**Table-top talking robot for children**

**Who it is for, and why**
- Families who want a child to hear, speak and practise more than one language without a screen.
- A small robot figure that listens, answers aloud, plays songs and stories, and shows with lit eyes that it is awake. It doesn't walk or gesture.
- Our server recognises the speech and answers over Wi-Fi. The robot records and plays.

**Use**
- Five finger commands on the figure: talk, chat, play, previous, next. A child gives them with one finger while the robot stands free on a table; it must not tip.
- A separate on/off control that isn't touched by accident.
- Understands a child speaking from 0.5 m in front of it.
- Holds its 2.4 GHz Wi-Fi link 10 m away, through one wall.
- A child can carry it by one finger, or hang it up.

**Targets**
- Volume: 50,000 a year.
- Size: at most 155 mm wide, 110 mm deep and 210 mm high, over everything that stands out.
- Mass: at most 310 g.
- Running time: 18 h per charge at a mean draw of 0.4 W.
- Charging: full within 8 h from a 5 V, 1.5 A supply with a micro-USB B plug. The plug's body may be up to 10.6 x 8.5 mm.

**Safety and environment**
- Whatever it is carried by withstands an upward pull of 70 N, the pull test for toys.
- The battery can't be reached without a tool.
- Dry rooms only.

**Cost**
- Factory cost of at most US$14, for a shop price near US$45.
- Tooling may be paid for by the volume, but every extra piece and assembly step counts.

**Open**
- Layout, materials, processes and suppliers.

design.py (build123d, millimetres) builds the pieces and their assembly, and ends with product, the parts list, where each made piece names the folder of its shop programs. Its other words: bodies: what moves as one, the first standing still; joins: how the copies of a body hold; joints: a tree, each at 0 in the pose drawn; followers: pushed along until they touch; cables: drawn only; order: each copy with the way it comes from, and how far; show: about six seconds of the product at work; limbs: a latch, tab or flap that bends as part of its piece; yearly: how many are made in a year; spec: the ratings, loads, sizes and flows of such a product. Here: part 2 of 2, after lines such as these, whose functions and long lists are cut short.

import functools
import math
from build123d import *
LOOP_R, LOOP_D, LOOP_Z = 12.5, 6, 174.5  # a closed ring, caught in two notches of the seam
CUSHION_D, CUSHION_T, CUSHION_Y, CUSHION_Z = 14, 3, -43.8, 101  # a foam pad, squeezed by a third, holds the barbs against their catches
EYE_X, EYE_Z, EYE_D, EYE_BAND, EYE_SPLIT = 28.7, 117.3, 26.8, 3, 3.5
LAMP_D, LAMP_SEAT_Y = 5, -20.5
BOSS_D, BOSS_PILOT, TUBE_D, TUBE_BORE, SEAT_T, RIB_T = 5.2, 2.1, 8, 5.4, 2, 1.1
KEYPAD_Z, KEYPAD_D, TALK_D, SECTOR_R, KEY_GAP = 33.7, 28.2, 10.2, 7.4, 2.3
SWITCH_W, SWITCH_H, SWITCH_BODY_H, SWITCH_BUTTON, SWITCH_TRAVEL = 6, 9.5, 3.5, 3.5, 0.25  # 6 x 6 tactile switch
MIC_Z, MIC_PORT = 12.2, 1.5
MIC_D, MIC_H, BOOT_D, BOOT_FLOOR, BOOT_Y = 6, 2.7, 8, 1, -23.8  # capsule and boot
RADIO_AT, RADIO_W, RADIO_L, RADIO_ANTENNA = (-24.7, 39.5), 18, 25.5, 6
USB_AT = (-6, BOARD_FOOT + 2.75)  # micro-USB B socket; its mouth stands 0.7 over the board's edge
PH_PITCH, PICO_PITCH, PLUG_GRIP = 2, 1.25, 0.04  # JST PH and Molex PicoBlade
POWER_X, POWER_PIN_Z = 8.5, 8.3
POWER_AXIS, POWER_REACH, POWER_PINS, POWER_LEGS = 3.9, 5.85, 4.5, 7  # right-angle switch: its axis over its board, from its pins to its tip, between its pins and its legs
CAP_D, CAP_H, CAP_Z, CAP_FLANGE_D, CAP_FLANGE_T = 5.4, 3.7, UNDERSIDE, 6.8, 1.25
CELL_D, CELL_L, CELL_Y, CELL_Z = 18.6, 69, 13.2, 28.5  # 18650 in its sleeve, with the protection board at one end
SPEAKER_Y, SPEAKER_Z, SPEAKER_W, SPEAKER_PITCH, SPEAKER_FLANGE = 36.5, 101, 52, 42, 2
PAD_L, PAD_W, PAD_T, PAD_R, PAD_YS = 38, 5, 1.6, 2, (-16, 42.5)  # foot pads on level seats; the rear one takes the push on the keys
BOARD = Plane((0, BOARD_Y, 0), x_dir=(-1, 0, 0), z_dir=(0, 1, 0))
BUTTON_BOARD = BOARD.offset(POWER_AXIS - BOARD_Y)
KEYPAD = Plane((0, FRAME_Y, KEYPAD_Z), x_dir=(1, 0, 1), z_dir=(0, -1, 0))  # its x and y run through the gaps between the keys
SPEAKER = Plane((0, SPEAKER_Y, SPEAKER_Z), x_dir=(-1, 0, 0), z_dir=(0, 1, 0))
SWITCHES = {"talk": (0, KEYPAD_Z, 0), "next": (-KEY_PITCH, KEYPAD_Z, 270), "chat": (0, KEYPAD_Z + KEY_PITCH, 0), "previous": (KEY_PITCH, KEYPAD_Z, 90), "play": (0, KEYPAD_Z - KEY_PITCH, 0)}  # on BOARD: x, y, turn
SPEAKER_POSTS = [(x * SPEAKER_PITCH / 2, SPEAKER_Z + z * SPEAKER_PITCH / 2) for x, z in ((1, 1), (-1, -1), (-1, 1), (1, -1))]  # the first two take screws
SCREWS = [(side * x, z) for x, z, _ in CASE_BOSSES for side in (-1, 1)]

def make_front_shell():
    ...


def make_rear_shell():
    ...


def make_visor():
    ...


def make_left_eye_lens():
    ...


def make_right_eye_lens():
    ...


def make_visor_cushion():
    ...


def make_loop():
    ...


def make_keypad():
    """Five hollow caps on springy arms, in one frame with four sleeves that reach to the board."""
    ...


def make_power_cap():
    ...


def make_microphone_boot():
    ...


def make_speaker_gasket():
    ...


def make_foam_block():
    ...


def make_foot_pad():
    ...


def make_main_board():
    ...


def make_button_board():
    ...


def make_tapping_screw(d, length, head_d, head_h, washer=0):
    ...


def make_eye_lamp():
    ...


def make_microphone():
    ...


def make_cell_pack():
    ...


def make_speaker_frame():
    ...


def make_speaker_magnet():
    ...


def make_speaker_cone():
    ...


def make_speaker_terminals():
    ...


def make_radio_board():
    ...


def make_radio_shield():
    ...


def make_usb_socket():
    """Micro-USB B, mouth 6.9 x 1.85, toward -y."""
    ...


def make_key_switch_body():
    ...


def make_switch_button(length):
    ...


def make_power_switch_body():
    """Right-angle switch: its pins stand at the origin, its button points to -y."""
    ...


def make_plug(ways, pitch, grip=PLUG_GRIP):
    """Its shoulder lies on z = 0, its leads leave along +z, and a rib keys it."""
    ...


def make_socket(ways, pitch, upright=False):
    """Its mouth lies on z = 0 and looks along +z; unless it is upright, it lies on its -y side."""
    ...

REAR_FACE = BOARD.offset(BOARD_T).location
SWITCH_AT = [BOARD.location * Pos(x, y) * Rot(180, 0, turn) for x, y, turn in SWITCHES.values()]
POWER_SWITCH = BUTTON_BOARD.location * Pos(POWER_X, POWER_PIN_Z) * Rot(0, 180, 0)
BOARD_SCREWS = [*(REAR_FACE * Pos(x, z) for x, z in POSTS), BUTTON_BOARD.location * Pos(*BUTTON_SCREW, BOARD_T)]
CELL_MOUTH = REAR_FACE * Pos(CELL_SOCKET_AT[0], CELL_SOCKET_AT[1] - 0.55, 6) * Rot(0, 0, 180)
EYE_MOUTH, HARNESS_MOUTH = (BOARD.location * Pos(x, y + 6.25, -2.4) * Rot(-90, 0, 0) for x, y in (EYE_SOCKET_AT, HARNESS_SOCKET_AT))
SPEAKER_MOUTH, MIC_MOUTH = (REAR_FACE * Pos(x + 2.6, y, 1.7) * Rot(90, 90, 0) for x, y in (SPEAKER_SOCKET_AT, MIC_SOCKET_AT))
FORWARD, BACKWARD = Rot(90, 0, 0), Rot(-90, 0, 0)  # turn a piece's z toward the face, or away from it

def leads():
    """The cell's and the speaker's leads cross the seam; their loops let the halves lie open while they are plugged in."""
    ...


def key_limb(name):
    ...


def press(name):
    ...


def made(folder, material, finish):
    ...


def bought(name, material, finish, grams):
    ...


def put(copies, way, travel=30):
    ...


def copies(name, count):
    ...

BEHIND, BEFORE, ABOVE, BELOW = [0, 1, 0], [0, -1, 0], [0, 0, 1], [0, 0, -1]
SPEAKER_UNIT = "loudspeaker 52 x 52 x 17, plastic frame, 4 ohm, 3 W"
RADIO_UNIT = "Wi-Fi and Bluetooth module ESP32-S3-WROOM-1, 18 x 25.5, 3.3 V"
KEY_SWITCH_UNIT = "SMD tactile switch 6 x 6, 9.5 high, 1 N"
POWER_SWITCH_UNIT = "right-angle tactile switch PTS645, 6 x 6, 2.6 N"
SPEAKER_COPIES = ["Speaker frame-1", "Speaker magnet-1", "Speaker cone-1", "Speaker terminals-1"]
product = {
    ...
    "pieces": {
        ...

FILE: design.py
        "Loop": made("loop", "TPU", "white plastic"),
        "Keypad": made("keypad", "ABS", "white plastic"),
        "Power cap": made("power_cap", "ABS", "white plastic"),
        "Microphone boot": made("microphone_boot", "silicone", "black rubber"),
        "Speaker gasket": made("speaker_gasket", "foam", "black foam"),
        "Foam block": made("foam_block", "foam", "black foam"),
        "Foot pad": made("foot_pad", "rubber", "white rubber"),
        "Main board": made("main_board", "FR4", "green"),
        "Button board": made("button_board", "FR4", "green"),
        "Cell pack": bought("lithium-ion cell pack 18650, 3.7 V 2000 mAh, with protection circuit, NTC thermistor 10k and three leads", "lithium cell", "#1557d0 plastic", 45),
        "Speaker frame": bought(SPEAKER_UNIT, "ABS", "black plastic", 6),
        "Speaker magnet": bought(SPEAKER_UNIT, "steel", "zinc steel", 17),
        "Speaker cone": bought(SPEAKER_UNIT, "paper", "black paper", 1),
        "Speaker terminals": bought(SPEAKER_UNIT, "tinned brass on fibre board", "tin", 0.3),
        "Radio board": bought(RADIO_UNIT, "glass epoxy board", "#1668a8 plastic", 1.2),
        "Radio shield": bought(RADIO_UNIT, "nickel silver", "nickel", 1.5),
        "USB socket": bought("micro-USB B socket for boards, Amphenol 10118194, with four through-hole legs, 5 V 1.8 A", "stainless steel", "nickel", 0.3),
        "Key switch body": bought(KEY_SWITCH_UNIT, "pa6", "black plastic", 0.25),
        "Key switch button": bought(KEY_SWITCH_UNIT, "pom", "grey plastic", 0.09),
        "Power switch body": bought(POWER_SWITCH_UNIT, "pa6", "black plastic", 0.4),
        "Power switch button": bought(POWER_SWITCH_UNIT, "pom", "grey plastic", 0.05),
        "Microphone": bought("electret microphone 6027 with leads, -42 dB, 2 V", "aluminium", "aluminium", 0.25),
        "Eye lamp": {"bought": "LED 5", "finish": "#2ee6f5 plastic"},  # clear-domed, with a beam of 20 degrees
        "Cell socket": bought("JST PH socket, 3 ways, top entry, 2 A", "pa6", "white plastic", 0.2),
        "Eye socket": bought("JST PH socket, 2 ways, side entry, 2 A", "pa6", "white plastic", 0.15),
        "Harness socket": bought("JST PH socket, 4 ways, side entry, 2 A", "pa6", "white plastic", 0.3),
        "Audio socket": bought("Molex PicoBlade socket, 2 ways, side entry, 1 A", "pa6", "ivory plastic", 0.1),
        "Cell plug": bought("JST PH plug, 3 ways, 2 A", "pa6", "white plastic", 0.15),
        "Lead plug": bought("JST PH plug, 2 ways, 2 A", "pa6", "white plastic", 0.1),
        "Harness plug": bought("JST PH plug, 4 ways, 2 A", "pa6", "white plastic", 0.2),
        "Audio plug": bought("Molex PicoBlade plug, 2 ways, 1 A", "pa6", "white plastic", 0.05),
        "Case screw": {"bought": "TAPPING 2.6x8"},
        "Board screw": {"bought": "TAPPING 2x6", "finish": "blackened steel"},
        "Speaker screw": {**bought("washer-head screw for plastics 2.3 x 6, washer 8", "steel", "zinc steel", 0.45), "threads": [{"male": True, "d": 2.3, "pitch": -1, "from": [0, 0, 0], "to": [0, 0, -6]}]},
    },
    "bodies": {"case": ["Front shell-1"], "power button": ["Power switch button-1", "Power cap-1"], **{f"{name} switch": [f"Key switch button-{k + 1}"] for k, name in enumerate(SWITCHES)}},
    "joins": [
        ["Visor-1", "Front shell-1", "snap"],
        ["Left eye lens-1", "Visor-1", "glue"],
        ["Right eye lens-1", "Visor-1", "glue"],
        *[[lamp, "Front shell-1", "glue"] for lamp in copies("Eye lamp", 2)],
        ["Microphone-1", "Microphone boot-1", "press"],
        ["Microphone boot-1", "Front shell-1", "press"],
        *[[part, "Main board-1", "solder"] for part in ("Radio board-1", "USB socket-1", "Cell socket-1", "Eye socket-1", "Harness socket-1", *copies("Audio socket", 2), *copies("Key switch body", 5))],
        ["Power switch body-1", "Button board-1", "solder"],
        # The plugs hold by their contacts and small detents, and pull out by hand
        *[[plug, socket, "press"] for plug, socket in (("Cell plug-1", "Cell socket-1"), ("Lead plug-1", "Eye socket-1"), ("Harness plug-1", "Harness socket-1"), *zip(copies("Audio plug", 2), copies("Audio socket", 2)))],
        # Foam and pads are self-adhesive; a bead of hot-melt keeps the cell in its cradle until the case is shut
        ["Visor cushion-1", "Front shell-1", "glue"],
        ["Foam block-1", "Main board-1", "glue"],
        ["Speaker gasket-1", "Speaker frame-1", "glue"],
        ["Cell pack-1", "Rear shell-1", "glue"],
        ["Foot pad-1", "Front shell-1", "glue"],
        ["Foot pad-2", "Rear shell-1", "glue"],
    ],
    "joints": [
        {"name": "power button", "type": "slide", "on": "case", "moves": "power button", "at": [-POWER_X, 0, CAP_Z], "axis": ABOVE, "range": [0, SWITCH_TRAVEL]},
        *[{"name": f"{name} switch", "type": "slide", "on": "case", "moves": f"{name} switch", "at": (place * Pos(0, 0, SWITCH_H)).position, "axis": BEHIND, "range": [0, SWITCH_TRAVEL]} for name, place in zip(SWITCHES, SWITCH_AT)],
    ],
    "limbs": [key_limb(name) for name in SWITCHES],
    "followers": [{"joint": f"{name} switch", "between": [f"Key switch button-{k + 1}", f"{name} key"], "toward": -1} for k, name in enumerate(SWITCHES)],
    # Rails. VBUS: 5 V from a 1.5 A supply, by the micro-USB socket (1.8 A) and a resettable 1.5 A fuse; 1.4 A peak: 0.5 A to the charger, 0.9 A through a diode to VSYS.
    # Charger: 490 mA, only while the cell's thermistor (white lead) reads 0 to 45 C, for 10 h at most; it backs off when VBUS sags to 4.3 V.
    # VBAT: 3.7 V, 0.9 A peak from the cell, by the red and black 26 AWG leads. VSYS: cell or USB, 0.9 A peak: 0.48 A amplifier, 0.38 A regulators, 0.03 A eyes.
    # +3V3: a 0.6 A regulator, which the power button wakes and the radio module then holds on; 0.37 A peak to the module and the codec's logic.
    # +2V8: a regulator of its own, 10 mA, for the codec's converters and the microphone's bias.
    # Speaker: codec and class-D amplifier, 0.45 W at full scale, red and black pair. Microphone: the codec's amplifier and converter, red and black pair.
    # Eye lamps: a current sink each, 15 mA, by the grey pair and the red and orange pair. Power button: yellow and brown pair.
    "cables": leads(),
    "order": [
        put(["Front shell-1"], BEHIND),
        put(["Visor cushion-1"], BEFORE, 10),
        {"group": "face", "steps": [put(["Visor-1"], BEHIND), put(["Left eye lens-1", "Right eye lens-1"], BEHIND, 40)]},
        put(["@face"], BEFORE, 45),
        put(copies("Eye lamp", 2), BEHIND, 40),
        {"group": "microphone", "steps": [put(["Microphone boot-1"], BEHIND), put(["Microphone-1"], BEHIND, 10)]},
        put(["@microphone"], BEHIND),
        put(["Keypad-1"], BEHIND, 35),
        {"group": "main board", "steps": [
            put(["Main board-1"], BEHIND),
            put(["Radio board-1", "Radio shield-1"], BEHIND, 10),
            put(["USB socket-1", "Cell socket-1", *copies("Audio socket", 2)], BEHIND, 15),
            put([*copies("Key switch body", 5), *copies("Key switch button", 5)], BEFORE, 15),
            put(["Eye socket-1", "Harness socket-1"], BEFORE, 15)]},
        put(["@main board"], BEHIND),
        put(copies("Board screw", 5)[:4], BEHIND, 20),
        {"group": "power button", "steps": [put(["Button board-1"], BEHIND), put(["Power switch body-1", "Power switch button-1"], BEFORE, 15), put(["Power cap-1"], BELOW, 10)]},
        put(["@power button"], BEHIND, 20),
        put(["Board screw-5"], BEHIND, 20),
        {"put": ["Lead plug-1", "Harness plug-1"], "path": [[0, 0, 8], [0, 30, 0]]},
        {"put": ["Audio plug-2"], "path": [[-3.5, 0, 0], [0, 30, 0]]},
        put(["Foam block-1", "Loop-1"], BEHIND, 20),
        {"group": "speaker", "steps": [put(SPEAKER_COPIES, BEHIND), put(["Speaker gasket-1"], BEHIND, 10)]},
        {"group": "back", "steps": [
            put(["Rear shell-1"], BEFORE),
            put(["@speaker"], BEFORE, 45),
            put(copies("Speaker screw", 2), BEFORE, 45),
            put(["Cell pack-1"], BEFORE)]},
        {"put": ["Audio plug-1"], "path": [[-3.5, 0, 0], [0, 30, 0]]},
        put(["Cell plug-1"], BEHIND, 20),  # the cell is plugged in last
        put(["@back"], BEHIND, 40),
        put(copies("Case screw", 6), BEHIND, 50),
        put(copies("Foot pad", 2), BELOW, 10),
    ],
    "show": [
        {"move": {"power button": SWITCH_TRAVEL}, "seconds": 0.4},
        {"move": {"power button": 0}, "light": True, "seconds": 0.4},
        *press("talk"),
        {"light": False, "seconds": 0.3},
        {"light": True, "seconds": 0.5},
        *press("play"), *press("next"), *press("previous"), *press("chat"),
        {"light": True, "seconds": 0.5},
    ],
    "spec": {
        "size": [140, 100, 190], "grams": 250, "volts": 3.7, "watts": 0.4, "run_hours": 18,
        "loads": [{"on": "Loop-1", "newtons": 70, "way": ABOVE, "at": [0, 0, LOOP_Z + LOOP_R]}],  # the pull test for toys
    },
}

if __name__ == "__main__":
    lamp, pad = make_eye_lamp(), make_foot_pad()
    switch_body, switch_button = make_key_switch_body(), make_switch_button(SWITCH_H - SWITCH_BODY_H)
    audio_socket, audio_plug = make_socket(2, PICO_PITCH), make_plug(2, PICO_PITCH)
    case_screw, board_screw, speaker_screw = make_tapping_screw(2.6, 8, 4.9, 2.15), make_tapping_screw(2, 6, 3.8, 1.65), make_tapping_screw(2.3, 6, 4.4, 2.1, washer=8)
    assembly = Compound(children=[
        Location() * make_front_shell(),  # Front shell-1
        Location() * make_rear_shell(),  # Rear shell-1
        Location() * make_visor(),  # Visor-1
        Location() * make_left_eye_lens(),  # Left eye lens-1
        Location() * make_right_eye_lens(),  # Right eye lens-1
        Pos(0, CUSHION_Y, CUSHION_Z) * FORWARD * make_visor_cushion(),  # Visor cushion-1
        Pos(0, 0, LOOP_Z) * FORWARD * make_loop(),  # Loop-1
        KEYPAD.location * make_keypad(),  # Keypad-1
        *[Pos(x, LAMP_SEAT_Y + 1, EYE_Z) * FORWARD * lamp for x in (EYE_X, -EYE_X)],  # Eye lamp
        Pos(0, BOOT_Y, MIC_Z) * BACKWARD * make_microphone_boot(),  # Microphone boot-1
        Pos(0, BOOT_Y + BOOT_FLOOR + MIC_H, MIC_Z) * FORWARD * make_microphone(),  # Microphone-1
        BOARD.location * make_main_board(),  # Main board-1
        REAR_FACE * Pos(*RADIO_AT) * make_radio_board(),  # Radio board-1
        REAR_FACE * Pos(*RADIO_AT) * make_radio_shield(),  # Radio shield-1
        REAR_FACE * Pos(*USB_AT) * make_usb_socket(),  # USB socket-1
        *[place * switch_body for place in SWITCH_AT],  # Key switch body
        *[place * Pos(0, 0, SWITCH_H) * switch_button for place in SWITCH_AT],  # Key switch button
        CELL_MOUTH * make_socket(3, PH_PITCH, upright=True),  # Cell socket-1
        EYE_MOUTH * make_socket(2, PH_PITCH),  # Eye socket-1
        HARNESS_MOUTH * make_socket(4, PH_PITCH),  # Harness socket-1
        *[mouth * audio_socket for mouth in (SPEAKER_MOUTH, MIC_MOUTH)],  # Audio socket
        CELL_MOUTH * make_plug(3, PH_PITCH),  # Cell plug-1
        EYE_MOUTH * make_plug(2, PH_PITCH),  # Lead plug-1
        HARNESS_MOUTH * make_plug(4, PH_PITCH),  # Harness plug-1
        *[mouth * audio_plug for mouth in (SPEAKER_MOUTH, MIC_MOUTH)],  # Audio plug
        *[place * board_screw for place in BOARD_SCREWS],  # Board screw
        REAR_FACE * Pos(0, KEYPAD_Z) * make_foam_block(),  # Foam block-1
        BUTTON_BOARD.location * make_button_board(),  # Button board-1
        POWER_SWITCH * make_power_switch_body(),  # Power switch body-1
        POWER_SWITCH * Pos(0, -POWER_REACH, POWER_AXIS) * FORWARD * make_switch_button(3.25),  # Power switch button-1
        Pos(-POWER_X, 0, CAP_Z) * make_power_cap(),  # Power cap-1
        Pos(0, CELL_Y, CELL_Z) * Rot(0, 90, 0) * make_cell_pack(),  # Cell pack-1
        SPEAKER.location * make_speaker_gasket(),  # Speaker gasket-1
        SPEAKER.location * make_speaker_frame(),  # Speaker frame-1
        SPEAKER.location * make_speaker_magnet(),  # Speaker magnet-1
        SPEAKER.location * make_speaker_cone(),  # Speaker cone-1
        SPEAKER.location * make_speaker_terminals(),  # Speaker terminals-1
        *[Pos(x, SPEAKER_Y - SPEAKER_FLANGE, z) * FORWARD * speaker_screw for x, z in SPEAKER_POSTS[:2]],  # Speaker screw
        *[Pos(x, SEAT_T, z) * BACKWARD * case_screw for x, z in SCREWS],  # Case screw
        *[Pos(0, y, 0) * pad for y in PAD_YS],  # Foot pad
    ])
